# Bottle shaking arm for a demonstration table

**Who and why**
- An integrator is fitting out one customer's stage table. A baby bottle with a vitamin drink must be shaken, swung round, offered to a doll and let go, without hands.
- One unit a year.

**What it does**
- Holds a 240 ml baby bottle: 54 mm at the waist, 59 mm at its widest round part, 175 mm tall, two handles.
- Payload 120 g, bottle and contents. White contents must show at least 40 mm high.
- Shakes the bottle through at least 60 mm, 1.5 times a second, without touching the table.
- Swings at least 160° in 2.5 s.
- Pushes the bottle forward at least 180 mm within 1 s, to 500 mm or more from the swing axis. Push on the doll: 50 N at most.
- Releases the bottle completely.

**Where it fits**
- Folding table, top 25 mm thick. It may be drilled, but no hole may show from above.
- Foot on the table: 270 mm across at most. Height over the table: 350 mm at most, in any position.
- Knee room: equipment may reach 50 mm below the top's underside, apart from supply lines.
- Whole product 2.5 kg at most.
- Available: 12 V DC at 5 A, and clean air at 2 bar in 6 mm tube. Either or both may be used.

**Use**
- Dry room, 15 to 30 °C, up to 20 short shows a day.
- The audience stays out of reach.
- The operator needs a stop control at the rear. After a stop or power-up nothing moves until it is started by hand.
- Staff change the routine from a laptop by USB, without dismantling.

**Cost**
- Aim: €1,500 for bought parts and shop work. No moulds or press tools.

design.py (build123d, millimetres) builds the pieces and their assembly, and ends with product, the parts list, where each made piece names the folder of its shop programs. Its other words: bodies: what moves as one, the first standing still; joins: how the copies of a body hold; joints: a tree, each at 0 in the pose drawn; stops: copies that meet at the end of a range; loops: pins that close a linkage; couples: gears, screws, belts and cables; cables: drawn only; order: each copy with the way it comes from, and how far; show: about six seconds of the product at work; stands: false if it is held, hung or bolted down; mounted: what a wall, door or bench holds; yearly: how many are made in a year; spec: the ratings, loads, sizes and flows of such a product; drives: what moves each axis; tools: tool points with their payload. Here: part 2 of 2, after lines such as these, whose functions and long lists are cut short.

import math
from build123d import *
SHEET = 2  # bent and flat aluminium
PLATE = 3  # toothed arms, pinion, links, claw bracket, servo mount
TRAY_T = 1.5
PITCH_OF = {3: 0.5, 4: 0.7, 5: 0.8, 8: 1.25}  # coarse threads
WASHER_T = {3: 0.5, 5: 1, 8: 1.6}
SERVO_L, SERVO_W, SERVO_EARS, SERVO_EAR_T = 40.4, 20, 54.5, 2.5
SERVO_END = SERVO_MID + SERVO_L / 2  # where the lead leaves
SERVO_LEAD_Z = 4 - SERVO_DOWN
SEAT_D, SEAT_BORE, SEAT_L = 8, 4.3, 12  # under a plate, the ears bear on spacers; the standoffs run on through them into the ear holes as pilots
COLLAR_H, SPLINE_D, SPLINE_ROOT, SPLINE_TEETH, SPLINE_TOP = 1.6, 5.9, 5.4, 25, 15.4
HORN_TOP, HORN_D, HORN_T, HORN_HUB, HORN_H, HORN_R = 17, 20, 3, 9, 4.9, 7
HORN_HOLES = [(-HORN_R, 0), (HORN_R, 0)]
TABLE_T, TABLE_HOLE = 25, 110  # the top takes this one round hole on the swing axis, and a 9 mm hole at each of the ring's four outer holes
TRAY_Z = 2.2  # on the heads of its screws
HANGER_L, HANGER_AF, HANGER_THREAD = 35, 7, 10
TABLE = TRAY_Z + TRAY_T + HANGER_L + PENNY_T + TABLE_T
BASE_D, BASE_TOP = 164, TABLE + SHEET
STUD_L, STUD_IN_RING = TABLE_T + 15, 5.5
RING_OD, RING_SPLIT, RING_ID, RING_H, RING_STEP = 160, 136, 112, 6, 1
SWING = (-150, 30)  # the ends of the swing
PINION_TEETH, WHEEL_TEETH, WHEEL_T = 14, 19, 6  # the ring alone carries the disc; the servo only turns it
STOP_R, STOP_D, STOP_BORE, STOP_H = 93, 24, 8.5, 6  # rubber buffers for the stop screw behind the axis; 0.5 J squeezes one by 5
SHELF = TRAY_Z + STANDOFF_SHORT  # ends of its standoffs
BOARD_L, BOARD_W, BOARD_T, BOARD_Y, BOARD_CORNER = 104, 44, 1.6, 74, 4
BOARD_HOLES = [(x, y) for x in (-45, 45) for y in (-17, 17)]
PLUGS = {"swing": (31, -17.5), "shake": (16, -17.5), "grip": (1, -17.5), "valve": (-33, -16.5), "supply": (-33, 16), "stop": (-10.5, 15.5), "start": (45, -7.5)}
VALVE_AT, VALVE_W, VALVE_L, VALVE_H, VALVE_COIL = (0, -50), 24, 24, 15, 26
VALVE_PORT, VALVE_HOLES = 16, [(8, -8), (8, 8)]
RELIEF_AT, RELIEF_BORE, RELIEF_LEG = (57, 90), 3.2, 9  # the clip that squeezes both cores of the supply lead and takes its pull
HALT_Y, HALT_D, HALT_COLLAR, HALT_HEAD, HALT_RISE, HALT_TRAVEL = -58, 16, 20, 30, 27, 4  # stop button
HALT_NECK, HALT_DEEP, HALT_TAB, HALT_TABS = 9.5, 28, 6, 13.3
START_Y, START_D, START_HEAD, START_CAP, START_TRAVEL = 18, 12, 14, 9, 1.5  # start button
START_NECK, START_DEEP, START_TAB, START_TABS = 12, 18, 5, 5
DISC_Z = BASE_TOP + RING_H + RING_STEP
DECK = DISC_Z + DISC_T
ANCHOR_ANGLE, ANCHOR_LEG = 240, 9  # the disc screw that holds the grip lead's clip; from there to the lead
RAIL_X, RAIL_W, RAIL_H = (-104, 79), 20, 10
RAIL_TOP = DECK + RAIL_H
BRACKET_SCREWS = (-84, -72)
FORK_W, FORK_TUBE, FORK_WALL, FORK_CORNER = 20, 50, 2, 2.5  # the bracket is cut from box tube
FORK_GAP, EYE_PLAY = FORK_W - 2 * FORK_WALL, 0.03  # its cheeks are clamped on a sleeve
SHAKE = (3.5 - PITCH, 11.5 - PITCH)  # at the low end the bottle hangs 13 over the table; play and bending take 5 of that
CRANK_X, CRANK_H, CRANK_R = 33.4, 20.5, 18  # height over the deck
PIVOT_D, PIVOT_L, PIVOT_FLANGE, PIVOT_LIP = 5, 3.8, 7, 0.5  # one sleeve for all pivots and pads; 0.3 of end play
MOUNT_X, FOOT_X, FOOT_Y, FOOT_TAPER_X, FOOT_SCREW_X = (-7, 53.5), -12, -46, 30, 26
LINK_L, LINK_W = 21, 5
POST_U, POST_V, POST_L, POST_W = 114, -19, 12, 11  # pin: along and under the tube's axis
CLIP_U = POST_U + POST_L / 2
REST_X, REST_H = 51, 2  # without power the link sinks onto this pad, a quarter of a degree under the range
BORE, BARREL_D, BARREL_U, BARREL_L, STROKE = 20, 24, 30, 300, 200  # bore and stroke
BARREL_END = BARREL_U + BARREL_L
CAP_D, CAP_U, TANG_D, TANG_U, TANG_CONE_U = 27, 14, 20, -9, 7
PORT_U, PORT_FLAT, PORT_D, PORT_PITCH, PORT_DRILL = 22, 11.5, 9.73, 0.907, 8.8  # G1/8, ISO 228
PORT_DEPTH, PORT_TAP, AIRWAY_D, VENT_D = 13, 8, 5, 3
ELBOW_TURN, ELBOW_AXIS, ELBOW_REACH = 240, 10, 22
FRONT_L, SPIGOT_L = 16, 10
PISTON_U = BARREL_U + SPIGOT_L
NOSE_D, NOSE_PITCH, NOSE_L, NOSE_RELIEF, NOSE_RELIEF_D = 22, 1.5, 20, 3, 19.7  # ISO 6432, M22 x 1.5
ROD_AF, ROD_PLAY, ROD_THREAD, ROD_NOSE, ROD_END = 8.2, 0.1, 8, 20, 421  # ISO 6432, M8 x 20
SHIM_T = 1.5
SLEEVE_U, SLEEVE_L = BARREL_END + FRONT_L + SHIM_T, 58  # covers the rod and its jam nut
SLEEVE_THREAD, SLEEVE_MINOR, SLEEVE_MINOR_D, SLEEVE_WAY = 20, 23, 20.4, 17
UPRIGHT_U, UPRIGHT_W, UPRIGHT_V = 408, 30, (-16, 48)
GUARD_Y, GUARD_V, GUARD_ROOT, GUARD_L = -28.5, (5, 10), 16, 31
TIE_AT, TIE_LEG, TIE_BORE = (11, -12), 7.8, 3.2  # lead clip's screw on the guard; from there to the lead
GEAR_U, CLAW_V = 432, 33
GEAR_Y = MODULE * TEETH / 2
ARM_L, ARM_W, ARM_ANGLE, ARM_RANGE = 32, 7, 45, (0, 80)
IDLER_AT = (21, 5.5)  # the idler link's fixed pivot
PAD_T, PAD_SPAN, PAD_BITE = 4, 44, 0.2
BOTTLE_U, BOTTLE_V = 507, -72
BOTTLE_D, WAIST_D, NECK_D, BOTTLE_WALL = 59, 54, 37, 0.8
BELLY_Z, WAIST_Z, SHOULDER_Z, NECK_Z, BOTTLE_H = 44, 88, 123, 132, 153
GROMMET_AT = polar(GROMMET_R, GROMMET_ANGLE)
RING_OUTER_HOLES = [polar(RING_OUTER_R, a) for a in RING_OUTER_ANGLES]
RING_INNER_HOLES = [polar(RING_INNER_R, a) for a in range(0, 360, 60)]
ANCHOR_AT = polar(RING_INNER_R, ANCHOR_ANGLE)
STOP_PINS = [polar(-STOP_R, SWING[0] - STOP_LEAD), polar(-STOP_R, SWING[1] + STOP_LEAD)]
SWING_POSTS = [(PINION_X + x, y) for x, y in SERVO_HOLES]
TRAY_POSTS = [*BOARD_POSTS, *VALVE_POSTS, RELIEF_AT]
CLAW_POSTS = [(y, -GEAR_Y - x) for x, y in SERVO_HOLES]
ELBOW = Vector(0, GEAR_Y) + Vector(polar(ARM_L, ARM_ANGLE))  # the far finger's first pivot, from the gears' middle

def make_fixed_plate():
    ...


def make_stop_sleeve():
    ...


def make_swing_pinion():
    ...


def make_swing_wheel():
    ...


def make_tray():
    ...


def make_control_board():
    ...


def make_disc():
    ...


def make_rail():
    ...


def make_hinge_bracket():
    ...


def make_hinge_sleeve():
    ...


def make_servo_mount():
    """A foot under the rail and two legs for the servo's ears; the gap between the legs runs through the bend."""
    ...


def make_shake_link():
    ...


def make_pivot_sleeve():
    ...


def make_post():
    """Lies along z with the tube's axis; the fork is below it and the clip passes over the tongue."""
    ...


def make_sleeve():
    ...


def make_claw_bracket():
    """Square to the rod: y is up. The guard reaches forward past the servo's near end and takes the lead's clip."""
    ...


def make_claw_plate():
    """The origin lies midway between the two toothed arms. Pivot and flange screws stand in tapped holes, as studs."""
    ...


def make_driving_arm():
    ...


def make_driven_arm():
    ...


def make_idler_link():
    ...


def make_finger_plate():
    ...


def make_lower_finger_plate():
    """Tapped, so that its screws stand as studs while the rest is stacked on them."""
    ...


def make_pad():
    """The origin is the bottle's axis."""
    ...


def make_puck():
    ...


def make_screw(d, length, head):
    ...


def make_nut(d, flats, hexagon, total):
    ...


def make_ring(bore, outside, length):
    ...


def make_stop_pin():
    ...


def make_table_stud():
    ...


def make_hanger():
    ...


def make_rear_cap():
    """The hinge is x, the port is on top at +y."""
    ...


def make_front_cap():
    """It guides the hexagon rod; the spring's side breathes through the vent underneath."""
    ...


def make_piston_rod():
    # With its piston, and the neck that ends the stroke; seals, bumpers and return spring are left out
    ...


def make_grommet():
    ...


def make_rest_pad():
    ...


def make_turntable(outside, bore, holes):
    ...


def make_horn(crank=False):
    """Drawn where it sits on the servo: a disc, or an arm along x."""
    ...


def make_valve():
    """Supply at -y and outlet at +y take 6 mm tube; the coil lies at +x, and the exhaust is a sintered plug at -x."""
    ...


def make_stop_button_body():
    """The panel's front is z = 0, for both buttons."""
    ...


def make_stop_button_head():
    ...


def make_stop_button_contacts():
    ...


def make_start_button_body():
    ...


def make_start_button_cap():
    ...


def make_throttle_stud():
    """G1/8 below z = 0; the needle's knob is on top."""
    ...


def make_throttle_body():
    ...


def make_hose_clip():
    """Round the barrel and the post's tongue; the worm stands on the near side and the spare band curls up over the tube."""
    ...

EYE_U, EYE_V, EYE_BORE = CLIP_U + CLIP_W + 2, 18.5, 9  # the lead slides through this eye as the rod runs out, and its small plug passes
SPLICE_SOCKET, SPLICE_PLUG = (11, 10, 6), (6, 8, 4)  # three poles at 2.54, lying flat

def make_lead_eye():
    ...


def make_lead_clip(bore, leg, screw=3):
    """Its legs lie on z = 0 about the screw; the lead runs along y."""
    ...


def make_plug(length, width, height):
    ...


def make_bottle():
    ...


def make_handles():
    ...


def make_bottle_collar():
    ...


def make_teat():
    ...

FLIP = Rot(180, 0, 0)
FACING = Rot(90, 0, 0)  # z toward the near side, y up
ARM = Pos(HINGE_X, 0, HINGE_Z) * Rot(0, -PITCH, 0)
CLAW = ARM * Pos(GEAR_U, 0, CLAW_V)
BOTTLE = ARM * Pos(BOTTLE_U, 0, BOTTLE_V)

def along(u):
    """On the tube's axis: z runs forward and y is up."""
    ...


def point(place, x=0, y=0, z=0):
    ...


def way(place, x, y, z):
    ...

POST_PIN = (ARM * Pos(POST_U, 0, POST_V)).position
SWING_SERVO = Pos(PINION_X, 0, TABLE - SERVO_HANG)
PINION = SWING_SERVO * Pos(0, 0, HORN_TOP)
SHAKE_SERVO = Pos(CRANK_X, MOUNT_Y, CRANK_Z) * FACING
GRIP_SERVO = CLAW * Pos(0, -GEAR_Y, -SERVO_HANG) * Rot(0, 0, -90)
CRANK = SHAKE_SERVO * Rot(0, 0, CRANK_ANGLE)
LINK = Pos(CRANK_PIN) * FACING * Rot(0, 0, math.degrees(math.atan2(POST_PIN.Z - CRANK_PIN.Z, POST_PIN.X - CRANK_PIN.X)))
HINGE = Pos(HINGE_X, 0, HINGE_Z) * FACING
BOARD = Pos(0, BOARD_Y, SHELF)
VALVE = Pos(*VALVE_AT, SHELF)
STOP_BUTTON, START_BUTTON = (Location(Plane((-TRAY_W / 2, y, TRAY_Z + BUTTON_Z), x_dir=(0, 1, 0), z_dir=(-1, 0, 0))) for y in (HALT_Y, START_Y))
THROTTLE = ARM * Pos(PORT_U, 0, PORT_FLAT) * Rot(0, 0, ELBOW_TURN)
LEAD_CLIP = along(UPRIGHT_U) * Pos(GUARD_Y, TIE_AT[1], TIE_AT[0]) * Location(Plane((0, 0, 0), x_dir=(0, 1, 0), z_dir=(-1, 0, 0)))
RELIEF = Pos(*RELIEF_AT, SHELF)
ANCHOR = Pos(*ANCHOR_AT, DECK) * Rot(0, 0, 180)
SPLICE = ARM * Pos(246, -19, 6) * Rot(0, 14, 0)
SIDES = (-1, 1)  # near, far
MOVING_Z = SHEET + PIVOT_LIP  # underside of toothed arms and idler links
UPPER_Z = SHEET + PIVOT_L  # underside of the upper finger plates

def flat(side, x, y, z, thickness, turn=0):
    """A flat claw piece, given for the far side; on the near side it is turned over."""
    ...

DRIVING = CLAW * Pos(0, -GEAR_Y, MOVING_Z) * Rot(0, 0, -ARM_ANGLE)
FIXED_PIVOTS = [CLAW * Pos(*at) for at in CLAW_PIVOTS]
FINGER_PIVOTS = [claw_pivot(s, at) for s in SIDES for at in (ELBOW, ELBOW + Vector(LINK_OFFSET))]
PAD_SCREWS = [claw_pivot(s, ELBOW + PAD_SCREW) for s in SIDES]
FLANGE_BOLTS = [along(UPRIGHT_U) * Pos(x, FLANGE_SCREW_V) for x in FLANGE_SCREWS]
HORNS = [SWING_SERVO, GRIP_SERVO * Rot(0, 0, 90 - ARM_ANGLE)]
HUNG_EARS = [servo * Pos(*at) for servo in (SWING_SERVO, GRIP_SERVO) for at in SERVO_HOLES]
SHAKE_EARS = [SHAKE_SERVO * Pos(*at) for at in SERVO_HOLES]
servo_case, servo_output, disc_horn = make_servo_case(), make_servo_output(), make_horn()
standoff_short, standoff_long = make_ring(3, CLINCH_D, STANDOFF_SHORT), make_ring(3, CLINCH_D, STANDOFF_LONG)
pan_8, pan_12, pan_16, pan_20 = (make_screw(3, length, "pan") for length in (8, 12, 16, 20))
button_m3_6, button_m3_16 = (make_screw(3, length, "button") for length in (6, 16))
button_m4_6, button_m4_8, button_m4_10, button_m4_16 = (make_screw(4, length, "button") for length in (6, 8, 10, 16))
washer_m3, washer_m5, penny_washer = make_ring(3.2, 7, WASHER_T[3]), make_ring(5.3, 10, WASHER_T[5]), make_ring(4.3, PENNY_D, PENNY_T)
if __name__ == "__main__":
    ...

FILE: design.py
    nut_m3, thin_nut_m4, nut_m5 = make_nut(3, 5.5, 2.4, 4), make_nut(4, 7, 2, 2), make_nut(5, 8, 4.7, 4.7)
    table_stud, hanger, servo_seat = make_table_stud(), make_hanger(), make_ring(SEAT_BORE, SEAT_D, SEAT_L)
    stop_pin, stop_sleeve = make_stop_pin(), make_stop_sleeve()
    pivot_sleeve, idler_link, pad = make_pivot_sleeve(), make_idler_link(), make_pad()
    finger_plate, lower_finger_plate = make_finger_plate(), make_lower_finger_plate()
    assembly = Compound(children=[
        Pos(0, 0, TABLE) * make_fixed_plate(),  # Fixed plate-1
        *[Pos(*at, BASE_TOP) * FLIP * standoff_long for at in SWING_POSTS],  # Swing standoff
        *[Pos(*at, TABLE) * stop_pin for at in STOP_PINS],  # Stop pin
        *[Pos(*at, BASE_TOP) * nut_m5 for at in STOP_PINS],  # Stop nut
        *[Pos(*at, BASE_TOP) * stop_sleeve for at in STOP_PINS],  # Stop sleeve
        Pos(0, 0, BASE_TOP) * make_turntable(RING_OD, RING_SPLIT + 0.1, RING_OUTER_HOLES),  # Turntable outer ring-1
        Pos(0, 0, DISC_Z - RING_H) * make_turntable(RING_SPLIT, RING_ID, RING_INNER_HOLES),  # Turntable inner ring-1
        *[Pos(*at, BASE_TOP + STUD_IN_RING) * table_stud for at in RING_OUTER_HOLES],  # Table stud
        *[Pos(*at, TABLE) * FLIP * thin_nut_m4 for at in RING_OUTER_HOLES],  # Ring nut
        *[Pos(*at, TABLE - TABLE_T) * FLIP * penny_washer for at in RING_OUTER_HOLES],  # Table washer
        *[Pos(*at, TRAY_Z + TRAY_T) * hanger for at in RING_OUTER_HOLES],  # Table nut
        Pos(0, 0, TRAY_Z) * make_tray(),  # Tray-1
        *[Pos(*at, TRAY_Z) * FLIP * button_m4_8 for at in RING_OUTER_HOLES],  # Tray screw
        *[Pos(*at, TRAY_Z) * standoff_short for at in TRAY_POSTS],  # Standoff
        STOP_BUTTON * make_stop_button_body(),  # Stop button body-1
        STOP_BUTTON * make_stop_button_head(),  # Stop button head-1
        STOP_BUTTON * Pos(0, 0, -TRAY_T) * FLIP * make_ring(HALT_D, HALT_COLLAR, 4),  # Stop button nut-1
        STOP_BUTTON * make_stop_button_contacts(),  # Stop button contacts-1
        START_BUTTON * make_start_button_body(),  # Start button body-1
        START_BUTTON * make_start_button_cap(),  # Start button cap-1
        START_BUTTON * Pos(0, 0, -TRAY_T) * FLIP * make_nut(START_D, START_HEAD, 3, 3),  # Start button nut-1
        SWING_SERVO * servo_case,  # Swing servo case-1
        SWING_SERVO * servo_output,  # Swing servo output-1
        SHAKE_SERVO * servo_case,  # Shake servo case-1
        CRANK * servo_output,  # Shake servo output-1
        GRIP_SERVO * servo_case,  # Grip servo case-1
        HORNS[1] * servo_output,  # Grip servo output-1
        *[place * disc_horn for place in HORNS],  # Disc horn
        CRANK * make_horn(crank=True),  # Crank-1
        *[place * Pos(0, 0, HORN_TOP) * button_m3_6 for place in (*HORNS, CRANK)],  # Horn screw
        *[place * Pos(0, 0, SERVO_EAR_T) * servo_seat for place in HUNG_EARS],  # Servo seat
        *[place * FLIP * washer_m3 for place in HUNG_EARS],  # Servo washer
        *[place * FLIP * Pos(0, 0, WASHER_T[3]) * pan_8 for place in HUNG_EARS],  # Servo screw
        PINION * make_swing_pinion(),  # Swing pinion-1
        *[PINION * Pos(*at, PLATE) * button_m3_6 for at in HORN_HOLES],  # Pinion screw
        Pos(0, 0, DISC_Z - WHEEL_T) * make_swing_wheel(),  # Swing wheel-1
        BOARD * make_control_board(),  # Control board-1
        *[BOARD * Pos(*at, BOARD_T) * pan_8 for at in BOARD_HOLES],  # Board screw
        VALVE * make_valve(),  # Air valve-1
        *[VALVE * Pos(*at, VALVE_H) * pan_20 for at in VALVE_HOLES],  # Valve screw
        RELIEF * make_lead_clip(RELIEF_BORE, RELIEF_LEG),  # Relief clip-1
        RELIEF * Pos(0, 0, 2) * pan_8,  # Relief screw-1
        Pos(0, 0, DISC_Z) * make_disc(),  # Disc-1
        Pos(*GROMMET_AT, DISC_Z) * make_grommet(),  # Grommet-1
        Pos(0, 0, DECK) * make_servo_mount(),  # Servo mount-1
        Pos(0, 0, DECK) * make_rail(),  # Rail-1
        Pos(FOOT_SCREW_X, 0, RAIL_TOP) * button_m4_10,  # Foot screw-1
        Pos(-STOP_R, 0, DISC_Z) * FLIP * make_screw(5, 10, "socket"),  # Stop screw-1
        *[Pos(*at, RAIL_TOP) * button_m4_16 for at in RING_INNER_HOLES[::3]],  # Rail screw
        *[Pos(*at, DECK) * button_m4_6 for at in RING_INNER_HOLES if at not in (*RING_INNER_HOLES[::3], ANCHOR_AT)],  # Disc screw
        ANCHOR * make_lead_clip(TIE_BORE, ANCHOR_LEG, 4),  # Anchor clip-1
        ANCHOR * Pos(0, 0, 2) * button_m4_8,  # Anchor screw-1
        *[Pos(*at, RAIL_TOP) * button_m3_16 for at in HORN_HOLES],  # Hub screw
        Pos(REST_X, 0, RAIL_TOP) * FLIP * make_rest_pad(),  # Rest pad-1
        Pos(0, 0, RAIL_TOP) * make_hinge_bracket(),  # Hinge bracket-1
        *[Pos(x, 0, RAIL_TOP + FORK_WALL) * button_m4_10 for x in BRACKET_SCREWS],  # Bracket screw
        HINGE * Pos(0, 0, -FORK_GAP / 2) * make_hinge_sleeve(),  # Hinge sleeve-1
        HINGE * Pos(0, 0, FORK_W / 2 + WASHER_T[5]) * make_screw(5, 30, "button"),  # Hinge pin-1
        *[HINGE * turn * Pos(0, 0, FORK_W / 2) * washer_m5 for turn in (Pos(), FLIP)],  # Hinge washer
        HINGE * FLIP * Pos(0, 0, FORK_W / 2 + WASHER_T[5]) * make_nut(5, 8, 4.7, 6.2),  # Hinge nut-1
        *[place * Pos(0, 0, SERVO_EAR_T) * washer_m3 for place in SHAKE_EARS],  # Mount washer
        *[place * Pos(0, 0, SERVO_EAR_T + WASHER_T[3]) * pan_12 for place in SHAKE_EARS],  # Mount screw
        *[place * Pos(0, 0, -PLATE) * FLIP * nut_m3 for place in SHAKE_EARS],  # Mount nut
        LINK * Pos(0, 0, PIVOT_LIP) * make_shake_link(),  # Shake link-1
        *[LINK * Pos(x, 0) * pivot_sleeve for x in (0, LINK_L)],  # Pivot sleeve
        LINK * Pos(0, 0, PIVOT_L) * washer_m3,  # Pivot washer-1
        LINK * Pos(0, 0, PIVOT_L + WASHER_T[3]) * pan_8,  # Crank screw-1
        Pos(POST_PIN) * FACING * Pos(0, 0, -POST_W / 2) * FLIP * button_m3_16,  # Post screw-1
        Pos(POST_PIN) * FACING * Pos(0, 0, POST_W / 2) * nut_m3,  # Post nut-1
        along(POST_U) * make_post(),  # Post-1
        along(CLIP_U) * make_hose_clip(),  # Hose clip-1
        along(EYE_U) * make_lead_eye(),  # Lead eye-1
        along(BARREL_U) * make_ring(BORE, BARREL_D, BARREL_L),  # Barrel-1
        along(0) * make_rear_cap(),  # Rear cap-1
        along(BARREL_END) * make_front_cap(),  # Front cap-1
        along(PISTON_U) * make_piston_rod(),  # Piston rod-1
        along(BARREL_END + FRONT_L) * make_ring(NOSE_D + 0.2, CAP_D, SHIM_T),  # Nose washer-1
        along(SLEEVE_U) * make_sleeve(),  # Sleeve-1
        THROTTLE * make_throttle_stud(),  # Throttle stud-1
        THROTTLE * make_throttle_body(),  # Throttle body-1
        along(UPRIGHT_U) * FLIP * make_nut(8, 13, 4, 4),  # Jam nut-1
        along(UPRIGHT_U) * make_claw_bracket(),  # Claw bracket-1
        along(UPRIGHT_U + PLATE) * make_ring(8.4, 16, WASHER_T[8]),  # Rod washer-1
        along(UPRIGHT_U + PLATE + WASHER_T[8]) * make_nut(8, 13, 6.8, 6.8),  # Rod nut-1
        LEAD_CLIP * make_lead_clip(TIE_BORE, TIE_LEG),  # Lead clip-1
        LEAD_CLIP * Pos(0, 0, 2) * button_m3_6,  # Clip screw-1
        SPLICE * make_plug(*SPLICE_SOCKET),  # Lead socket-1
        *[SPLICE * Pos(side * 8.5, 0) * make_plug(*SPLICE_PLUG) for side in SIDES],  # Lead plug
        CLAW * make_claw_plate(),  # Claw plate-1
        *[CLAW * Pos(*at, SHEET) * FLIP * standoff_long for at in CLAW_POSTS],  # Claw standoff
        *[place * Pos(0, 0, PLATE + SHEET) * pan_12 for place in FLANGE_BOLTS],  # Flange screw
        *[place * FLIP * nut_m3 for place in FLANGE_BOLTS],  # Flange nut
        DRIVING * make_driving_arm(),  # Driving arm-1
        *[DRIVING * Pos(*at, PLATE) * button_m3_6 for at in HORN_HOLES],  # Arm screw
        CLAW * Pos(0, GEAR_Y, MOVING_Z + PLATE) * Rot(0, 0, ARM_ANGLE) * FLIP * make_driven_arm(),  # Driven arm-1
        *[flat(s, *IDLER_AT, MOVING_Z, PLATE, ARM_ANGLE) * idler_link for s in SIDES],  # Idler link
        *[flat(s, ELBOW.X, ELBOW.Y, 0, SHEET) * lower_finger_plate for s in SIDES],  # Lower finger plate
        *[flat(s, ELBOW.X, ELBOW.Y, UPPER_Z, SHEET) * finger_plate for s in SIDES],  # Finger plate
        *[flat(s, BOTTLE_U - GEAR_U, 0, SHEET + (PIVOT_L - PAD_T) / 2, PAD_T) * pad for s in SIDES],  # Pad
        *[place * Pos(0, 0, SHEET) * pivot_sleeve for place in FIXED_PIVOTS + FINGER_PIVOTS + PAD_SCREWS],  # Pivot sleeve
        *[place * Pos(0, 0, UPPER_Z) * washer_m3 for place in FIXED_PIVOTS],  # Pivot washer
        FIXED_PIVOTS[0] * FLIP * pan_12,  # Gear screw-1
        *[place * FLIP * pan_16 for place in FIXED_PIVOTS[1:] + FINGER_PIVOTS],  # Pivot screw
        *[place * Pos(0, 0, UPPER_Z + WASHER_T[3]) * nut_m3 for place in FIXED_PIVOTS],  # Pivot nut
        *[place * Pos(0, 0, UPPER_Z + SHEET) * nut_m3 for place in FINGER_PIVOTS],  # Pivot nut
        *[place * FLIP * pan_12 for place in PAD_SCREWS],  # Pad screw
        *[place * Pos(0, 0, UPPER_Z + SHEET) * nut_m3 for place in PAD_SCREWS],  # Pad nut
        BOTTLE * make_bottle(),  # Bottle-1
        BOTTLE * make_handles(),  # Bottle handles-1
        BOTTLE * make_bottle_collar(),  # Bottle collar-1
        BOTTLE * Pos(0, 0, BOTTLE_H) * make_teat(),  # Teat-1
        BOTTLE * Pos(0, 0, BOTTLE_WALL) * make_puck(),  # Puck-1
    ])


# ================================================================ product
def copies(name, *numbers):
    return [f"{name}-{n}" for n in numbers]


def every(name, count):
    return copies(name, *range(1, count + 1))


def made(name, material, finish, **more):
    return {name: {"folder": name.lower().replace(" ", "_"), "material": material, "finish": finish, **more}}


def bought(what, *names, **more):
    return {name: {"bought": what, **more} for name in names}


def thread(male, d, pitch, start, end):
    return {"male": male, "d": d, "pitch": pitch, "from": list(start), "to": list(end)}


def tapped(d, places, z0, z1):
    return [thread(False, d, PITCH_OF[d], (*at, z0), (*at, z1)) for at in places]


def put(what, comes_from=None, travel=30, **more):
    step = {"put": [what] if isinstance(what, str) else what, **more}
    return {**step, "from": list(comes_from), "travel": travel} if comes_from else step


def hinge(name, on, moves, place, **more):
    return {"name": name, "type": "hinge", "on": on, "moves": moves, "at": point(place), "axis": way(place, 0, 0, 1), **more}


def cable(d, finish, route, shift=(0, 0, 0)):
    """route: (body, point) or (body, point, direction); without a direction the cable runs smoothly through."""
    at = [Vector(stop[1]) for stop in route]
    through = []
    for k, stop in enumerate(route):
        heading = Vector(stop[2]) if len(stop) > 2 else (at[k + 1] - at[k]).normalized() + (at[k] - at[k - 1]).normalized()
        through.append([stop[0], [round(v, 2) for v in at[k] + Vector(shift)], [round(v, 4) for v in heading.normalized()]])
    return {"d": d, "finish": finish, "through": through}


def bent(radius, *corners):
    """A route of straights between corners, each rounded by the radius."""
    at = [Vector(p) for _, p in corners]
    legs = [(b - a).normalized() for a, b in zip(at, at[1:])]
    route = [(*corners[0], legs[0])]
    for (body, _), corner, before, after in zip(corners[1:], at[1:], legs, legs[1:]):
        half = math.radians(before.get_angle(after)) / 2
        reach, inward = radius * math.tan(half), (after - before).normalized() * radius * (1 / math.cos(half) - 1)
        route += [(body, corner - before * reach, before), (body, corner + inward, before + after), (body, corner + after * reach, after)]
    return route + [(*corners[-1], legs[-1])]


def over_deck(x, y, z):
    return (x, y, DECK + z)


def to_board(name, across, height, *corners):
    """A lead's way through the tray, at this height over the board, and down into its keyed socket."""
    x, y, z = point(BOARD, PLUGS[name][0] + across, PLUGS[name][1], BOARD_T)
    return bent(LEAD_BEND, *[("base", at) for at in (*corners, (x, y, height), (x, y, z))])


def supply_lead(side):
    """One core: up from the floor, through the relief clip and over the board."""
    x, y, z = point(RELIEF, RELIEF_LEG + side, 0, RELIEF_BORE / 2 + 1)
    return to_board("supply", 2.5 * side, HIGH + 4, (x, y + 20, 0), (x, y + 20, z), (x, y - 14 - side, z), (x, y - 14 - side, HIGH + 4))


def stop_lead(side):
    x, y, z = point(STOP_BUTTON, side * HALT_TABS / 2, 0, -HALT_DEEP - HALT_TAB)
    run = x + 9 - 1.2 * side
    return to_board("stop", -2 * side, HIGH + 1, (x - 1, y, z), (run, y, z), (run, y, LOW), (run, 48, LOW), (run, 48, HIGH + 1))


def start_lead(side):
    x, y, z = point(START_BUTTON, side * START_TABS / 2, 0, -START_DEEP - START_TAB)
    run, turn, rise = x + 7 - 0.7 * side, 39 + 0.7 * side, PLUGS["start"][0] - 1.25 * side
    return to_board("start", -1.25 * side, HIGH, (x - 1, y, z), (run, y, z), (run, y, LOW + 2), (run, turn, LOW + 2), (rise, turn, LOW + 2), (rise, turn, HIGH))


def through_grommet(name, dx, dy, height, run):
    """A servo's lead comes from the near side, arches over the lip, drops through plate and table, and has a dog-leg of slack for the swing."""
    x, y = GROMMET_AT[0] + dx, GROMMET_AT[1] + dy
    return [("disc", (x, y - LEAD_BEND, DECK + LEAD_BEND), FAR), ("disc", (x, y, DECK), BELOW), ("disc", (x, y, TABLE - 12), BELOW),
            *to_board(name, 0, height, (x, y, TABLE - 20), (x, y, height), (run, y, height), (run, 36, height), (PLUGS[name][0], 36, height))[1:]]


ABOVE, BELOW, NEAR, FAR, REAR, FRONT = (0, 0, 1), (0, 0, -1), (0, -1, 0), (0, 1, 0), (-1, 0, 0), (1, 0, 0)
AHEAD, BEHIND, OVER, BENEATH = way(ARM, 1, 0, 0), way(ARM, -1, 0, 0), way(ARM, 0, 0, 1), way(ARM, 0, 0, -1)
LEAD_Y, LEAD_V = GUARD_Y - TIE_BORE / 2 - 1, TIE_AT[1] + TIE_LEG
LOW, HIGH, PORT_Z = TRAY_Z + TRAY_T + 1.5, SHELF + 21, SHELF + VALVE_H / 2  # leads on the tray's floor and over the board's parts; the valve's ports

HOSE_BEND, LEAD_BEND = 18.5, 6
HOSE_AT = (GROMMET_AT[0], GROMMET_AT[1] + 1.5)
HOSE = bent(HOSE_BEND, ("arm", point(THROTTLE, ELBOW_REACH - 11, 0, ELBOW_AXIS)), ("arm", point(THROTTLE, ELBOW_REACH + 14, 0, ELBOW_AXIS)),
            ("disc", over_deck(-53, -58, 44.5)), ("disc", over_deck(*HOSE_AT, 12.5)), ("disc", (*HOSE_AT, PORT_Z)), ("base", (HOSE_AT[0], 20, PORT_Z)),
            ("base", (VALVE_AT[0], 20, PORT_Z)), ("base", point(VALVE, 0, VALVE_PORT - 10, VALVE_H / 2)))
AIR_LINE = bent(HOSE_BEND, *[("base", (VALVE_AT[0], VALVE_AT[1] - VALVE_PORT - y, z)) for y, z in ((-10, PORT_Z), (20, PORT_Z), (23, 0.6))])
GRIP_LOOP = [("rod", point(ARM, GEAR_U - 7, LEAD_Y, LEAD_V), BEHIND), ("rod", point(ARM, UPRIGHT_U + 2, LEAD_Y, LEAD_V), BEHIND),
             ("rod", point(ARM, 380, -18, -7)), ("rod", point(ARM, 340, -15, -7)), ("rod", point(ARM, 290, -16, -2)),
             ("rod", point(SPLICE, 12), way(SPLICE, -1, 0, 0)), ("rod", point(SPLICE, -12), way(SPLICE, -1, 0, 0)), ("rod", point(ARM, 184, -5, 19)),
             ("arm", point(ARM, EYE_U + 2, 0, EYE_V), BEHIND), ("arm", point(ARM, CLIP_U - 4, -2, 16.8)), ("arm", point(ARM, 88, -10, 12)),
             ("arm", over_deck(-26, -14, 71.5)), ("arm", over_deck(-54, -24, 78.5)), ("disc", over_deck(-66, -52, 77.5)), ("disc", over_deck(-75, -84, 69.5)),
             ("disc", over_deck(-82, -120, 51.5)), ("disc", over_deck(-84, -138, 29.5)), ("disc", over_deck(-78, -131, 9.5)), ("disc", over_deck(-65, -110, 3.5)),
             ("disc", over_deck(-48, -82, 3)), *[("disc", point(ANCHOR, ANCHOR_LEG, y, TIE_BORE / 2 + 1), FAR) for y in (6, -6)]]
GRIP_LEAD = [("rod", point(GRIP_SERVO, SERVO_END, 0, SERVO_LEAD_Z), NEAR), *GRIP_LOOP, *through_grommet("grip", -1, -3.4, HIGH, -19)]
SHAKE_LEAD = [("disc", point(SHAKE_SERVO, SERVO_END, 0, SERVO_LEAD_Z), FRONT), ("disc", over_deck(53, 43, 10.5), BELOW), ("disc", over_deck(42, 44, 1), REAR),
              ("disc", over_deck(6, 40, 1)), ("disc", over_deck(-16, 26, 2)), *[("disc", over_deck(-20, y, RAIL_H + 1), NEAR) for y in (9, -9)],  # over the rail
              ("disc", over_deck(-20, -30, 2.5)), ("disc", over_deck(-28, -41, 4)), *through_grommet("shake", 3.5, -3, HIGH - 3, -14)]
SWING_LEAD = to_board("swing", 0, HIGH, *[point(SWING_SERVO, SERVO_END + x, y, SERVO_LEAD_Z) for x, y in ((0, 0), (11, 0), (11, 26))], (PLUGS["swing"][0], 26, HIGH))
VALVE_LEAD = to_board("valve", 0, HIGH, point(VALVE, 4 + VALVE_L / 2 + VALVE_COIL, 0, VALVE_H / 2), (52, VALVE_AT[1], PORT_Z), (52, -30, LOW + 2), (52, 44, LOW + 2),
                      (PLUGS["valve"][0], 44, LOW + 2), (PLUGS["valve"][0], 44, HIGH))
CORES = (("#6b3a22 plastic", (0.4, 0.4, -0.7)), ("#c0281e plastic", (-0.7, -0.7, 0)), ("#e0782a plastic", (0.4, 0.4, 0.7)))  # ground, 6 V, signal
TWIN = (("#6b3a22 plastic", -1), ("#c0281e plastic", 1))

SERVO = "hobby servo standard 55 g, metal gears 310:1, 270 deg, 1.3 N m and 1.8 A stall at 6 V"
STRONG_SERVO = "hobby servo standard 60 g, digital, metal gears, 180 deg, 2 N m and 2.6 A stall at 6.8 V"
SERVO_DATA, STRONG_DATA = (0.45, 1.3, 333), (0.65, 2, 375)  # rated, about a third of stall; stall; speed without load
SHAKE_RATIO = 5.4  # crank degrees to one degree of the tube, at its least; 7 at the bottom
SWING_RATIO, MESH_YIELD = WHEEL_TEETH / PINION_TEETH, 0.95
AIR_BAR = 2
CYLINDER = "single-acting air cylinder 20 x 200, spring return 20 to 40 N, lip seal, bumpers, non-rotating hexagon rod, extended, rear eye, 10 bar"
TURNTABLE = "ball turntable ring bearing 160 x 112 x 7, aluminium, four-point contact, 300 N, tapped M4"
THROTTLE_NAME = "flow control elbow G1/8, needle throttling both ways, 6 mm push-in, 10 bar"
STOP_NAME = "emergency stop button 16 mm, 30 mm mushroom head, latching, twist release, 1 NC, 5 A"
START_NAME = "panel push button 12 mm, momentary, flush, 1 NO, 36 V 2 A"
BOTTLE_NAME = "baby bottle 240 ml with handles, collar and teat"
BLACK, BLUE, ORANGE = "#1e1e1e anodised aluminium", "#34495e anodised aluminium", "#f2a372 plastic"
SHEET_AL, BAR_AL, TUBE_AL = "aluminium 5052-H32", "aluminium 6061-T6", "aluminium 6063-T6"


def servo_drive(joint, data, ratio=1, efficiency=1):
    """At the joint; the speed is what is left under the rated load."""
    rated, stall, free = data
    return {"joint": joint, "by": [f"{joint.title()} servo {part}-1" for part in ("case", "output")], "rated": round(rated * ratio * efficiency, 2),
            "peak": round(stall * ratio * efficiency, 1), "speed": round(free * (1 - rated / stall) / ratio)}


product = {
    "name": "Bottle shaking arm",
    "yearly": 1,
    "pieces": {
        **made("Fixed plate", SHEET_AL, "aluminium"),
        **made("Stop sleeve", "rubber NBR", "black rubber"),
        **made("Swing pinion", SHEET_AL, "aluminium"),
        **made("Swing wheel", SHEET_AL, "aluminium"),
        **made("Tray", SHEET_AL, "aluminium"),
        **made("Control board", "FR4", "green"),
        **made("Disc", "galvanised steel DX51D", "zinc steel"),
        **made("Rail", BAR_AL, BLACK),
        **made("Servo mount", SHEET_AL, BLACK),
        **made("Hinge bracket", TUBE_AL, "aluminium"),
        **made("Hinge sleeve", "stainless steel 303", "stainless steel"),
        **made("Shake link", SHEET_AL, "aluminium"),
        **made("Pivot sleeve", "brass C360", "brass"),
        **made("Post", "PA12", "black plastic"),
        **made("Sleeve", "acetal (POM)", "black plastic", threads=[thread(False, NOSE_D, NOSE_PITCH, (0, 0, 0), (0, 0, SLEEVE_THREAD))]),
        **made("Claw bracket", SHEET_AL, "aluminium"),
        **made("Claw plate", SHEET_AL, "aluminium"),
        **made("Driving arm", SHEET_AL, "aluminium"),
        **made("Driven arm", SHEET_AL, "aluminium"),
        **made("Idler link", SHEET_AL, "aluminium"),
        **made("Finger plate", SHEET_AL, "aluminium"),
        **made("Lower finger plate", SHEET_AL, "aluminium"),
        **made("Pad", "rubber NBR", "grey rubber"),
        **made("Puck", "foam", "#f3eed8 plastic"),
        **bought(CYLINDER, "Barrel", material="aluminium", finish="aluminium", grams=130),  # with the spring
        **bought(CYLINDER, "Rear cap", material="aluminium", finish=BLUE, grams=40,
                 threads=[thread(False, PORT_D, PORT_PITCH, (0, PORT_FLAT, PORT_U), (0, PORT_FLAT - PORT_TAP, PORT_U))]),
        **bought(CYLINDER, "Front cap", material="aluminium", finish=BLUE, grams=40,
                 threads=[thread(True, NOSE_D, NOSE_PITCH, (0, 0, FRONT_L + NOSE_RELIEF), (0, 0, FRONT_L + NOSE_L))]),
        **bought(CYLINDER, "Piston rod", material="stainless steel 304", finish="stainless steel", grams=180,
                 threads=[thread(True, ROD_THREAD, PITCH_OF[8], (0, 0, ROD_END - ROD_NOSE - PISTON_U), (0, 0, ROD_END - PISTON_U))]),
        **bought(SERVO, "Swing servo case", "Grip servo case", material="PA6-GF30", finish="black plastic", grams=53.8),
        **bought(SERVO, "Swing servo output", "Grip servo output", material="brass", finish="brass", grams=1.2, threads=tapped(3, [(0, 0)], SPLINE_TOP, SPLINE_TOP - 6)),
        **bought(STRONG_SERVO, "Shake servo case", material="PA6-GF30", finish="black plastic", grams=58.8),
        **bought(STRONG_SERVO, "Shake servo output", material="brass", finish="brass", grams=1.2, threads=tapped(3, [(0, 0)], SPLINE_TOP, SPLINE_TOP - 6)),
        **bought("disc horn 20 mm for a 25-tooth spline, tapped M3", "Disc horn", material="aluminium", finish="aluminium", grams=2.2, threads=tapped(3, HORN_HOLES, HORN_TOP, HORN_TOP - HORN_T)),
        **bought("arm horn 18 mm for a 25-tooth spline, tapped M3", "Crank", material="aluminium", finish=BLACK, grams=2.1, threads=tapped(3, [(CRANK_R, 0)], HORN_TOP, HORN_TOP - HORN_H + 1.4)),
        **bought(TURNTABLE, "Turntable outer ring", material="aluminium", finish="aluminium", grams=100, threads=tapped(4, RING_OUTER_HOLES, 0, RING_H)),
        **bought(TURNTABLE, "Turntable inner ring", material="aluminium", finish="aluminium", grams=80, threads=tapped(4, RING_INNER_HOLES, RING_H, 0)),
        **bought("miniature solenoid valve 3/2, closed at rest, direct acting, 12 V DC 2.5 W, 6 mm push-in, 0 to 7 bar", "Air valve", material="aluminium", finish="grey plastic", grams=55),

        **bought(THROTTLE_NAME, "Throttle stud", material="brass", finish="nickel", grams=12, threads=[thread(True, PORT_D, PORT_PITCH, (0, 0, 0), (0, 0, -6))]),
        **bought(THROTTLE_NAME, "Throttle body", material="PBT", finish="black plastic", grams=3),
        **bought(STOP_NAME, "Stop button body", material="PA6", finish="black plastic", grams=5, threads=[thread(True, HALT_D, 1, (0, 0, -HALT_NECK), (0, 0, -0.5))]),
        **bought(STOP_NAME, "Stop button head", material="PA6", finish="red plastic", grams=6),
        **bought(STOP_NAME, "Stop button nut", material="PA6", finish="grey plastic", grams=1.5, threads=[thread(False, HALT_D, 1, (0, 0, 0), (0, 0, 4))]),
        **bought(STOP_NAME, "Stop button contacts", material="PA6", finish="grey plastic", grams=5),
        **bought(START_NAME, "Start button body", material="stainless steel 304", finish="stainless steel", grams=5, threads=[thread(True, START_D, 0.75, (0, 0, 0), (0, 0, -START_NECK))]),
        **bought(START_NAME, "Start button cap", material="stainless steel 304", finish="stainless steel", grams=0.8),
        **bought(START_NAME, "Start button nut", material="brass", finish="nickel", grams=1.1, threads=[thread(False, START_D, 0.75, (0, 0, 0), (0, 0, 3))]),
        **bought("worm-drive hose clip 20 to 32 x 12, stainless", "Hose clip", material="stainless steel 304", finish="stainless steel", grams=18, flexible=True),
        **bought("cable tie 3.6 x 150 with a 9 mm eye, nylon", "Lead eye", material="nylon", finish="#d8d5cf plastic", grams=0.6),
        **bought("nylon P-clip 3 mm, 8 wide, M3", "Lead clip", material="nylon", finish="#d8d5cf plastic", grams=0.3),
        **bought("nylon P-clip 3 mm, 8 wide, M4", "Anchor clip", material="nylon", finish="black plastic", grams=0.3),
        **bought("nylon P-clip 3 mm, 8 wide, M3", "Relief clip", material="nylon", finish="#d8d5cf plastic", grams=0.3),
        **bought("servo lead connector, 3 poles at 2.54, keyed, 3 A, with its lock", "Lead socket", material="nylon", finish="#d9c63a plastic", grams=0.6),
        **bought("servo lead connector, 3 poles at 2.54, keyed, 3 A, with its lock", "Lead plug", material="nylon", finish="black plastic", grams=0.3),
        **bought("rubber grommet for a 16 mm hole, 16 x 12, 1 mm panel", "Grommet", material="rubber", finish="black rubber", grams=1.3),
        **bought("flat sealing ring DIN 7603 22 x 27 x 1.5, aluminium", "Nose washer", material="aluminium", finish="aluminium", grams=0.8),
        **bought("aluminium round spacer M4 x 12, plain, outside 8", "Servo seat", material="aluminium", finish="aluminium", grams=1.2),
        **bought("large or penny washer M4, 16 x 1.2, zinc steel", "Table washer", material="mild steel", finish="zinc steel", grams=1.76),
        **bought("hexagon standoff M4 x 35, female-female, 7 across flats, aluminium", "Table nut", material="aluminium", finish="aluminium", grams=3.5,
                 threads=tapped(4, [(0, 0)], 0, HANGER_THREAD) + tapped(4, [(0, 0)], HANGER_L, HANGER_L - HANGER_THREAD)),
        **bought("FOOT 8x2", "Rest pad"),
        **bought("STANDOFF M3x8", "Standoff"),
        **bought("STANDOFF M3x16", "Swing standoff", "Claw standoff"),
        **bought("STUD M5x8", "Stop pin"),
        **bought("ROD M4x40", "Table stud"),
        **bought("ISO7380 M5x30", "Hinge pin", finish="stainless steel"),
        **bought("ISO7380 M4x6", "Disc screw", finish="stainless steel"),
        **bought("ISO7380 M4x8", "Tray screw", "Anchor screw", finish="blackened steel"),
        **bought("ISO7380 M4x10", "Foot screw", "Bracket screw", finish="blackened steel"),
        **bought("ISO7380 M4x16", "Rail screw", finish="blackened steel"),
        **bought("ISO4762 M5x10", "Stop screw"),
        **bought("ISO7380 M3x6", "Horn screw", finish="blackened steel"),
        **bought("ISO7380 M3x6", "Arm screw", "Pinion screw", "Clip screw", finish="stainless steel"),
        **bought("ISO7380 M3x16", "Hub screw", "Post screw", finish="blackened steel"),
        **bought("ISO7045 M3x8", "Servo screw", "Board screw", "Crank screw", "Relief screw"),
        **bought("ISO7045 M3x12", "Mount screw", "Flange screw", "Gear screw", "Pad screw"),
        **bought("ISO7045 M3x16", "Pivot screw"),
        **bought("ISO7045 M3x20", "Valve screw"),
        **bought("ISO10511 M3", "Mount nut", "Post nut", "Flange nut", "Pivot nut", "Pad nut"),
        **bought("ISO4035 M4", "Ring nut"),
        **bought("ISO4032 M5", "Stop nut"),
        **bought("ISO7040 M5", "Hinge nut"),
        **bought("ISO4032 M8", "Rod nut"),
        **bought("ISO4035 M8", "Jam nut"),
        **bought("ISO7089 M3", "Pivot washer", "Servo washer", "Mount washer"),
        **bought("ISO7089 M5", "Hinge washer"),
        **bought("ISO7089 M8", "Rod washer"),
        **bought(BOTTLE_NAME, "Bottle", material="PP", finish="clear", grams=55, prop=True),  # with the film of milk round the puck
        **bought(BOTTLE_NAME, "Bottle handles", material="PP", finish=ORANGE, grams=12, prop=True),
        **bought(BOTTLE_NAME, "Bottle collar", material="PP", finish=ORANGE, grams=8, prop=True),
        **bought(BOTTLE_NAME, "Teat", material="silicone", finish="clear", grams=4, prop=True),
    },
    "bodies": {
        "base": ["Fixed plate-1"],
        "stop button": ["Stop button head-1"],
        "start button": ["Start button cap-1"],
        "pinion": ["Swing pinion-1", "Swing servo output-1", "Disc horn-1", "Horn screw-1", *every("Pinion screw", 2)],
        "disc": ["Disc-1", "Turntable inner ring-1", "Swing wheel-1", "Grommet-1", "Servo mount-1", "Rail-1", "Foot screw-1", "Stop screw-1", *every("Rail screw", 2),
                 *every("Disc screw", 3), "Anchor clip-1", "Anchor screw-1", *every("Hub screw", 2), "Rest pad-1", "Hinge bracket-1", *every("Bracket screw", 2),
                 "Hinge sleeve-1", "Hinge pin-1", *every("Hinge washer", 2), "Hinge nut-1",
                 "Shake servo case-1", *every("Mount washer", 4), *every("Mount screw", 4), *every("Mount nut", 4)],
        "arm": ["Barrel-1", "Rear cap-1", "Front cap-1", "Nose washer-1", "Sleeve-1", "Throttle stud-1", "Throttle body-1", "Post-1", "Hose clip-1", "Lead eye-1",
                "Pivot sleeve-2", "Post screw-1", "Post nut-1"],
        "crank": ["Crank-1", "Shake servo output-1", "Horn screw-3", "Pivot sleeve-1", "Pivot washer-1", "Crank screw-1"],
        "link": ["Shake link-1"],
        # The splice hangs on the lead, the puck lies in the bottle, and the bottle drops when the claw opens; here they ride with the rod
        "rod": ["Piston rod-1", "Jam nut-1", "Claw bracket-1", "Rod washer-1", "Rod nut-1", "Lead clip-1", "Clip screw-1",
                "Lead socket-1", *every("Lead plug", 2), "Claw plate-1", *every("Claw standoff", 4), *every("Flange screw", 2), *every("Flange nut", 2),
                "Grip servo case-1", *copies("Servo seat", 5, 6, 7, 8), *copies("Servo washer", 5, 6, 7, 8), *copies("Servo screw", 5, 6, 7, 8),
                *copies("Pivot sleeve", 3, 4, 5), *copies("Pivot washer", 2, 3, 4), "Gear screw-1",
                *every("Pivot screw", 2), *every("Pivot nut", 3), "Bottle-1", "Bottle handles-1", "Bottle collar-1", "Teat-1", "Puck-1"],
        "driving arm": ["Driving arm-1", "Grip servo output-1", "Disc horn-2", "Horn screw-2", *every("Arm screw", 2)],
        "driven arm": ["Driven arm-1"],
        "near link": ["Idler link-1"],
        "far link": ["Idler link-2"],
        "near finger": ["Lower finger plate-1", "Finger plate-1", "Pad-1", "Pad screw-1", "Pad nut-1", *copies("Pivot sleeve", 6, 7, 10), *copies("Pivot screw", 3, 4), *copies("Pivot nut", 4, 5)],
        "far finger": ["Lower finger plate-2", "Finger plate-2", "Pad-2", "Pad screw-2", "Pad nut-2", *copies("Pivot sleeve", 8, 9, 11), *copies("Pivot screw", 5, 6), *copies("Pivot nut", 6, 7)],
    },
    "joins": [
        # Standoffs and stop pins are self-clinching: their heads sink into the sheet
        *[[c, "Fixed plate-1", "press"] for c in every("Swing standoff", 4) + every("Stop pin", 2)],
        *[[c, "Tray-1", "press"] for c in every("Standoff", len(TRAY_POSTS))],
        *[[c, "Claw plate-1", "press"] for c in every("Claw standoff", 4)],
        *[[f"Stop sleeve-{n}", f"Stop nut-{n}", "press"] for n in (1, 2)],
        *[["Barrel-1", cap, "crimp"] for cap in ("Rear cap-1", "Front cap-1")],  # as sold: the barrel's ends are rolled onto the caps
        ["Rest pad-1", "Rail-1", "glue"],
        ["Hose clip-1", "Barrel-1", "clamp"],
        ["Hose clip-1", "Post-1", "clamp"],
        ["Lead eye-1", "Barrel-1", "tie"],
        ["Throttle body-1", "Throttle stud-1", "press"],  # one fitting: the body swivels stiffly on its stud's seals
    ],
    "joints": [
        hinge("swing", "base", "disc", Pos(0, 0, DISC_Z), range=list(SWING)),
        hinge("pinion", "base", "pinion", SWING_SERVO * Pos(0, 0, SPLINE_TOP)),
        hinge("shake", "disc", "arm", HINGE, range=list(SHAKE)),
        hinge("crank", "disc", "crank", CRANK * Pos(0, 0, SPLINE_TOP)),
        hinge("crank pin", "crank", "link", LINK * Pos(0, 0, PIVOT_L / 2)),
        {"name": "thrust", "type": "slide", "on": "arm", "moves": "rod", "at": point(ARM, BARREL_END + FRONT_L), "axis": AHEAD, "range": [0, STROKE]},
        hinge("grip", "rod", "driving arm", DRIVING * FLIP, range=[a - ARM_ANGLE for a in ARM_RANGE]),
        hinge("driven arm", "rod", "driven arm", FIXED_PIVOTS[0] * Pos(0, 0, MOVING_Z)),
        hinge("near link", "rod", "near link", FIXED_PIVOTS[1] * Pos(0, 0, MOVING_Z)),
        hinge("far link", "rod", "far link", FIXED_PIVOTS[2] * Pos(0, 0, MOVING_Z)),
        hinge("near finger", "driving arm", "near finger", FINGER_PIVOTS[0] * Pos(0, 0, MOVING_Z)),
        hinge("far finger", "driven arm", "far finger", FINGER_PIVOTS[2] * Pos(0, 0, MOVING_Z)),
        {"name": "stop button", "type": "slide", "on": "base", "moves": "stop button", "at": point(STOP_BUTTON), "axis": list(FRONT), "range": [0, HALT_TRAVEL]},
        {"name": "start button", "type": "slide", "on": "base", "moves": "start button", "at": point(START_BUTTON), "axis": list(FRONT), "range": [0, START_TRAVEL]},
    ],
    "loops": [
        {"between": ["link", "arm"], "at": point(Pos(POST_PIN)), "axis": NEAR},
        {"between": ["near link", "near finger"], "at": point(FINGER_PIVOTS[1], 0, 0, MOVING_Z), "axis": OVER},
        {"between": ["far link", "far finger"], "at": point(FINGER_PIVOTS[3], 0, 0, MOVING_Z), "axis": OVER},
    ],
    "couples": [{"follows": "pinion", "drive": "swing", "ratio": -SWING_RATIO, "between": ["Swing pinion-1", "Swing wheel-1"]},
                {"follows": "driven arm", "drive": "grip", "ratio": 1, "between": ["Driven arm-1", "Driving arm-1"]}],
    "stops": [{"joint": "thrust", "at": 0, "between": ["Piston rod-1", "Rear cap-1"]}, {"joint": "thrust", "at": STROKE, "between": ["Piston rod-1", "Front cap-1"]}],
    "drives": [
        servo_drive("swing", SERVO_DATA, SWING_RATIO, MESH_YIELD),
        servo_drive("shake", STRONG_DATA, SHAKE_RATIO),
        # 63 N less spring and 6 to 8 N of friction, at the end and the start of the stroke; the throttle, set for this speed, lets the rod back at 230 to 330
        {"joint": "thrust", "by": ["Barrel-1", "Piston rod-1"], "rated": 15, "peak": 37, "speed": 400},
        servo_drive("grip", SERVO_DATA),
    ],
    # The claw plate reaches 0.6 of its yield at about 20 N on the bottle
    "tools": [{"on": "Claw plate-1", "at": point(CLAW, BOTTLE_U - GEAR_U, 0, MOVING_Z), "payload_kg": 0.12}],
    # Rails:  12 V, 5 A from a plug-in adapter on the floor -> J1 -> fuse F1 -> the Nano's VIN and the stop loop J2
    #         12 V switched: the stop button's contact closes J2; it feeds the valve and all three converters,
    #           so a stop takes the power off every servo and vents the cylinder through its throttle in about a second
    #         2 x 6 V and 6.8 V, 3 A each: one step-down converter for each servo; they stall at 1.8 A, the shake servo at 2.6
    #         5 V, 0.1 A: the Nano's own regulator
    # Loads:  swing servo: U3, J5, pulses from D9, SWING_LEAD       shake servo: U2, J4, pulses from D10, SHAKE_LEAD
    #         grip servo: U1, J3, pulses from D11, GRIP_LEAD        valve, 0.21 A: Q1 with flyback diode D1, J6, from D3, VALVE_LEAD
    #         stop button: read on D2 through a divider; each servo's potentiometer is inside it
    #         start button: J7, read on D8; after switch-on or a stop there are no pulses and no air until it is pressed
    # Air:    2 bar from a regulator on the floor, AIR_LINE -> valve -> HOSE -> throttle -> rear cap; the spring side breathes through the front cap
    # GRIP_LOOP pays out through the lead eye as the rod runs out, and springs back behind it; here it keeps its shape
    "cables": [
        cable(6, "#2d2f4a plastic", HOSE),
        cable(6, "black plastic", AIR_LINE),
        *[cable(1.3, finish, GRIP_LEAD, shift) for finish, shift in CORES],
        cable(0.5, "stainless steel", GRIP_LOOP),  # spring wire set to the loop, laced to the cores and hooked into both clips: it takes the pull and draws the lead back
        cable(1.3, "#4a2a20 plastic", SHAKE_LEAD),  # flat, three cores
        cable(1.3, "#e0782a plastic", SWING_LEAD),  # flat, three cores
        cable(1.3, "#c0281e plastic", VALVE_LEAD),  # flat, two cores
        *[cable(d, finish, lead(side)) for d, lead in ((2, supply_lead), (2, stop_lead), (1.3, start_lead)) for finish, side in TWIN],
    ],
    # Screws in tapped metal, the rod's nuts and the sleeve get threadlocker; gears and pivots are greased
    "order": [
        put("Fixed plate-1"),
        put(every("Swing standoff", 4), ABOVE),  # pressed with a plug in the horn's hole, which backs the web there
        put(every("Stop pin", 2), BELOW),
        put(every("Stop nut", 2), ABOVE),
        put(every("Stop sleeve", 2), ABOVE),
        put(every("Servo seat", 4), BELOW),
        put(["Swing servo case-1", "Swing servo output-1"], BELOW, 40),
        put(every("Servo washer", 4), BELOW, 40),
        put(every("Servo screw", 4), BELOW, 40),
        put("Disc horn-1", ABOVE),
        put("Horn screw-1", ABOVE),
        put("Swing pinion-1", ABOVE),
        put(every("Pinion screw", 2), ABOVE),
        put(["Turntable outer ring-1", "Turntable inner ring-1"], ABOVE),
        put(every("Table stud", 4), BELOW, 50),
        put(every("Ring nut", 4), BELOW, 45),
        {"group": "turntable", "steps": [
            put("Disc-1"),
            put("Grommet-1", ABOVE),
            put("Servo mount-1", ABOVE),
            put("Rail-1", ABOVE, 40),
            put("Foot screw-1", ABOVE),
            put("Stop screw-1", BELOW),
            put("Swing wheel-1", BELOW),
            put(every("Hub screw", 2), ABOVE, 40),
            put("Rest pad-1", ABOVE),
            put("Hinge bracket-1", ABOVE),
            put(every("Bracket screw", 2), ABOVE, 55)]},
        put("@turntable", ABOVE),
        put("Anchor clip-1", ABOVE),
        put(every("Rail screw", 2) + every("Disc screw", 3) + ["Anchor screw-1"], ABOVE, 60),
        put(["Shake servo case-1", "Shake servo output-1"], ABOVE),
        put(every("Mount washer", 4), NEAR),
        put(every("Mount screw", 4), NEAR),
        put(every("Mount nut", 4), FAR, 40),
        put("Crank-1", NEAR),
        put("Horn screw-3", NEAR),
        {"group": "post", "steps": [
            put("Post-1"),
            {"group": "shake link", "steps": [put("Shake link-1"), put(every("Pivot sleeve", 2), FAR)]},
            put("@shake link", BELOW),
            put("Post screw-1", FAR),
            put("Post nut-1", NEAR)]},
        put("@post", NEAR),
        put("Pivot washer-1", NEAR),
        put("Crank screw-1", NEAR),
        {"group": "cylinder", "steps": [
            put(["Barrel-1", "Rear cap-1", "Front cap-1", "Piston rod-1"]),
            put("Jam nut-1", AHEAD),
            put("Nose washer-1", AHEAD, 80),
            put("Sleeve-1", AHEAD, 80),
            put(["Throttle stud-1", "Throttle body-1"], OVER),
            put("Hinge sleeve-1", NEAR)]},
        put("@cylinder", ABOVE, 60),
        put("Hinge washer-1", NEAR),
        put("Hinge pin-1", NEAR, 45),
        put("Hinge washer-2", FAR),
        put("Hinge nut-1", FAR),
        put("Hose clip-1", in_place="opened"),  # tightened last, so that the post lines up with crank and hinge
        put("Lead eye-1", in_place="tied"),
        put("Claw bracket-1", AHEAD),
        put("Rod washer-1", AHEAD),
        put("Rod nut-1", AHEAD),
        {"group": "claw", "steps": [
            put("Claw plate-1"),
            put(every("Claw standoff", 4), OVER),  # pressed with the same plug in the horn's hole
            put(every("Flange screw", 2), AHEAD, 60),
            put(["Gear screw-1", *every("Pivot screw", 2)], BENEATH),
            put(copies("Pivot sleeve", 3, 4, 5), OVER),
            put(["Driven arm-1", *every("Idler link", 2)], OVER),
            put(copies("Pivot washer", 2, 3, 4), OVER),
            put(copies("Pivot nut", 1, 2, 3), OVER),
            put(copies("Servo seat", 5, 6, 7, 8), BENEATH),
            put(["Grip servo case-1", "Grip servo output-1"], BENEATH),
            put(copies("Servo washer", 5, 6, 7, 8), BENEATH, 40),
            put(copies("Servo screw", 5, 6, 7, 8), BENEATH, 40),
            put("Disc horn-2", OVER),
            put("Horn screw-2", OVER),
            put("Driving arm-1", OVER),
            put(every("Arm screw", 2), OVER),
            *[step for n in (1, 2) for step in (
                {"group": f"finger {n}", "steps": [
                    put(f"Lower finger plate-{n}"),
                    put([*copies("Pivot screw", 2 * n + 1, 2 * n + 2), f"Pad screw-{n}"], BENEATH),
                    put(copies("Pivot sleeve", 2 * n + 4, 2 * n + 5, n + 9), OVER),
                    put(f"Pad-{n}", OVER)]},
                put(f"@finger {n}", BENEATH),
                put(f"Finger plate-{n}", OVER),
                put([*copies("Pivot nut", 2 * n + 2, 2 * n + 3), f"Pad nut-{n}"], OVER))]]},
        put("@claw", AHEAD, 40),
        put(every("Flange nut", 2), BEHIND),
        put("Lead clip-1", NEAR),
        put("Clip screw-1", NEAR),
        put(["Lead socket-1", *every("Lead plug", 2)], NEAR),
        put(every("Table washer", 4), BELOW),
        put(every("Table nut", 4), BELOW),
        {"group": "tray", "steps": [
            put("Tray-1"),
            put(every("Standoff", len(TRAY_POSTS)), BELOW),
            put(["Stop button body-1", "Stop button head-1"], REAR),
            put("Stop button nut-1", FRONT),
            put("Stop button contacts-1", FRONT),
            put(["Start button body-1", "Start button cap-1"], REAR),
            put("Start button nut-1", FRONT),
            put("Air valve-1", ABOVE),
            put(every("Valve screw", 2), ABOVE),
            put("Control board-1", ABOVE),
            put(every("Board screw", 4), ABOVE),
            put("Relief clip-1", ABOVE),
            put("Relief screw-1", ABOVE)]},
        put("@tray", BELOW, 40),
        put(every("Tray screw", 4), BELOW),
        put("Bottle-1", BENEATH, 60),
        put("Puck-1", OVER, 170),
        put(["Bottle handles-1", "Teat-1"], OVER, 110),
        put("Bottle collar-1", OVER, 50),
    ],
    "show": [
        *[{"move": {"shake": angle}, "seconds": 0.28} for angle in (*SHAKE, *SHAKE, *SHAKE, 0)],
        {"move": {"swing": -100}, "seconds": 1.3},
        {"move": {"thrust": STROKE}, "seconds": 0.8},
        {"move": {"grip": ARM_RANGE[1] - ARM_ANGLE}, "seconds": 0.4},
        {"move": {"thrust": 0, "grip": 0}, "seconds": 1},
        {"move": {"swing": 0}, "seconds": 1.3},
    ],
    # The table top, which the washers and nuts bear on, is left out
    "stands": False,
    "mounted": ["Fixed plate-1", *every("Table stud", 4), *every("Table washer", 4)],
    "spec": {"grams": 1700, "volts": 12, "watts": 48, "mates": [["Rear cap-1", "G1/8"]], "loads": [{"in": "Barrel-1", "bar": 7}],
             "flows": [{"of": "air", "bar": AIR_BAR, "in": point(THROTTLE, ELBOW_REACH - 2, 0, ELBOW_AXIS), "out": point(ARM, PISTON_U - 1), "bore": 2}]},
}
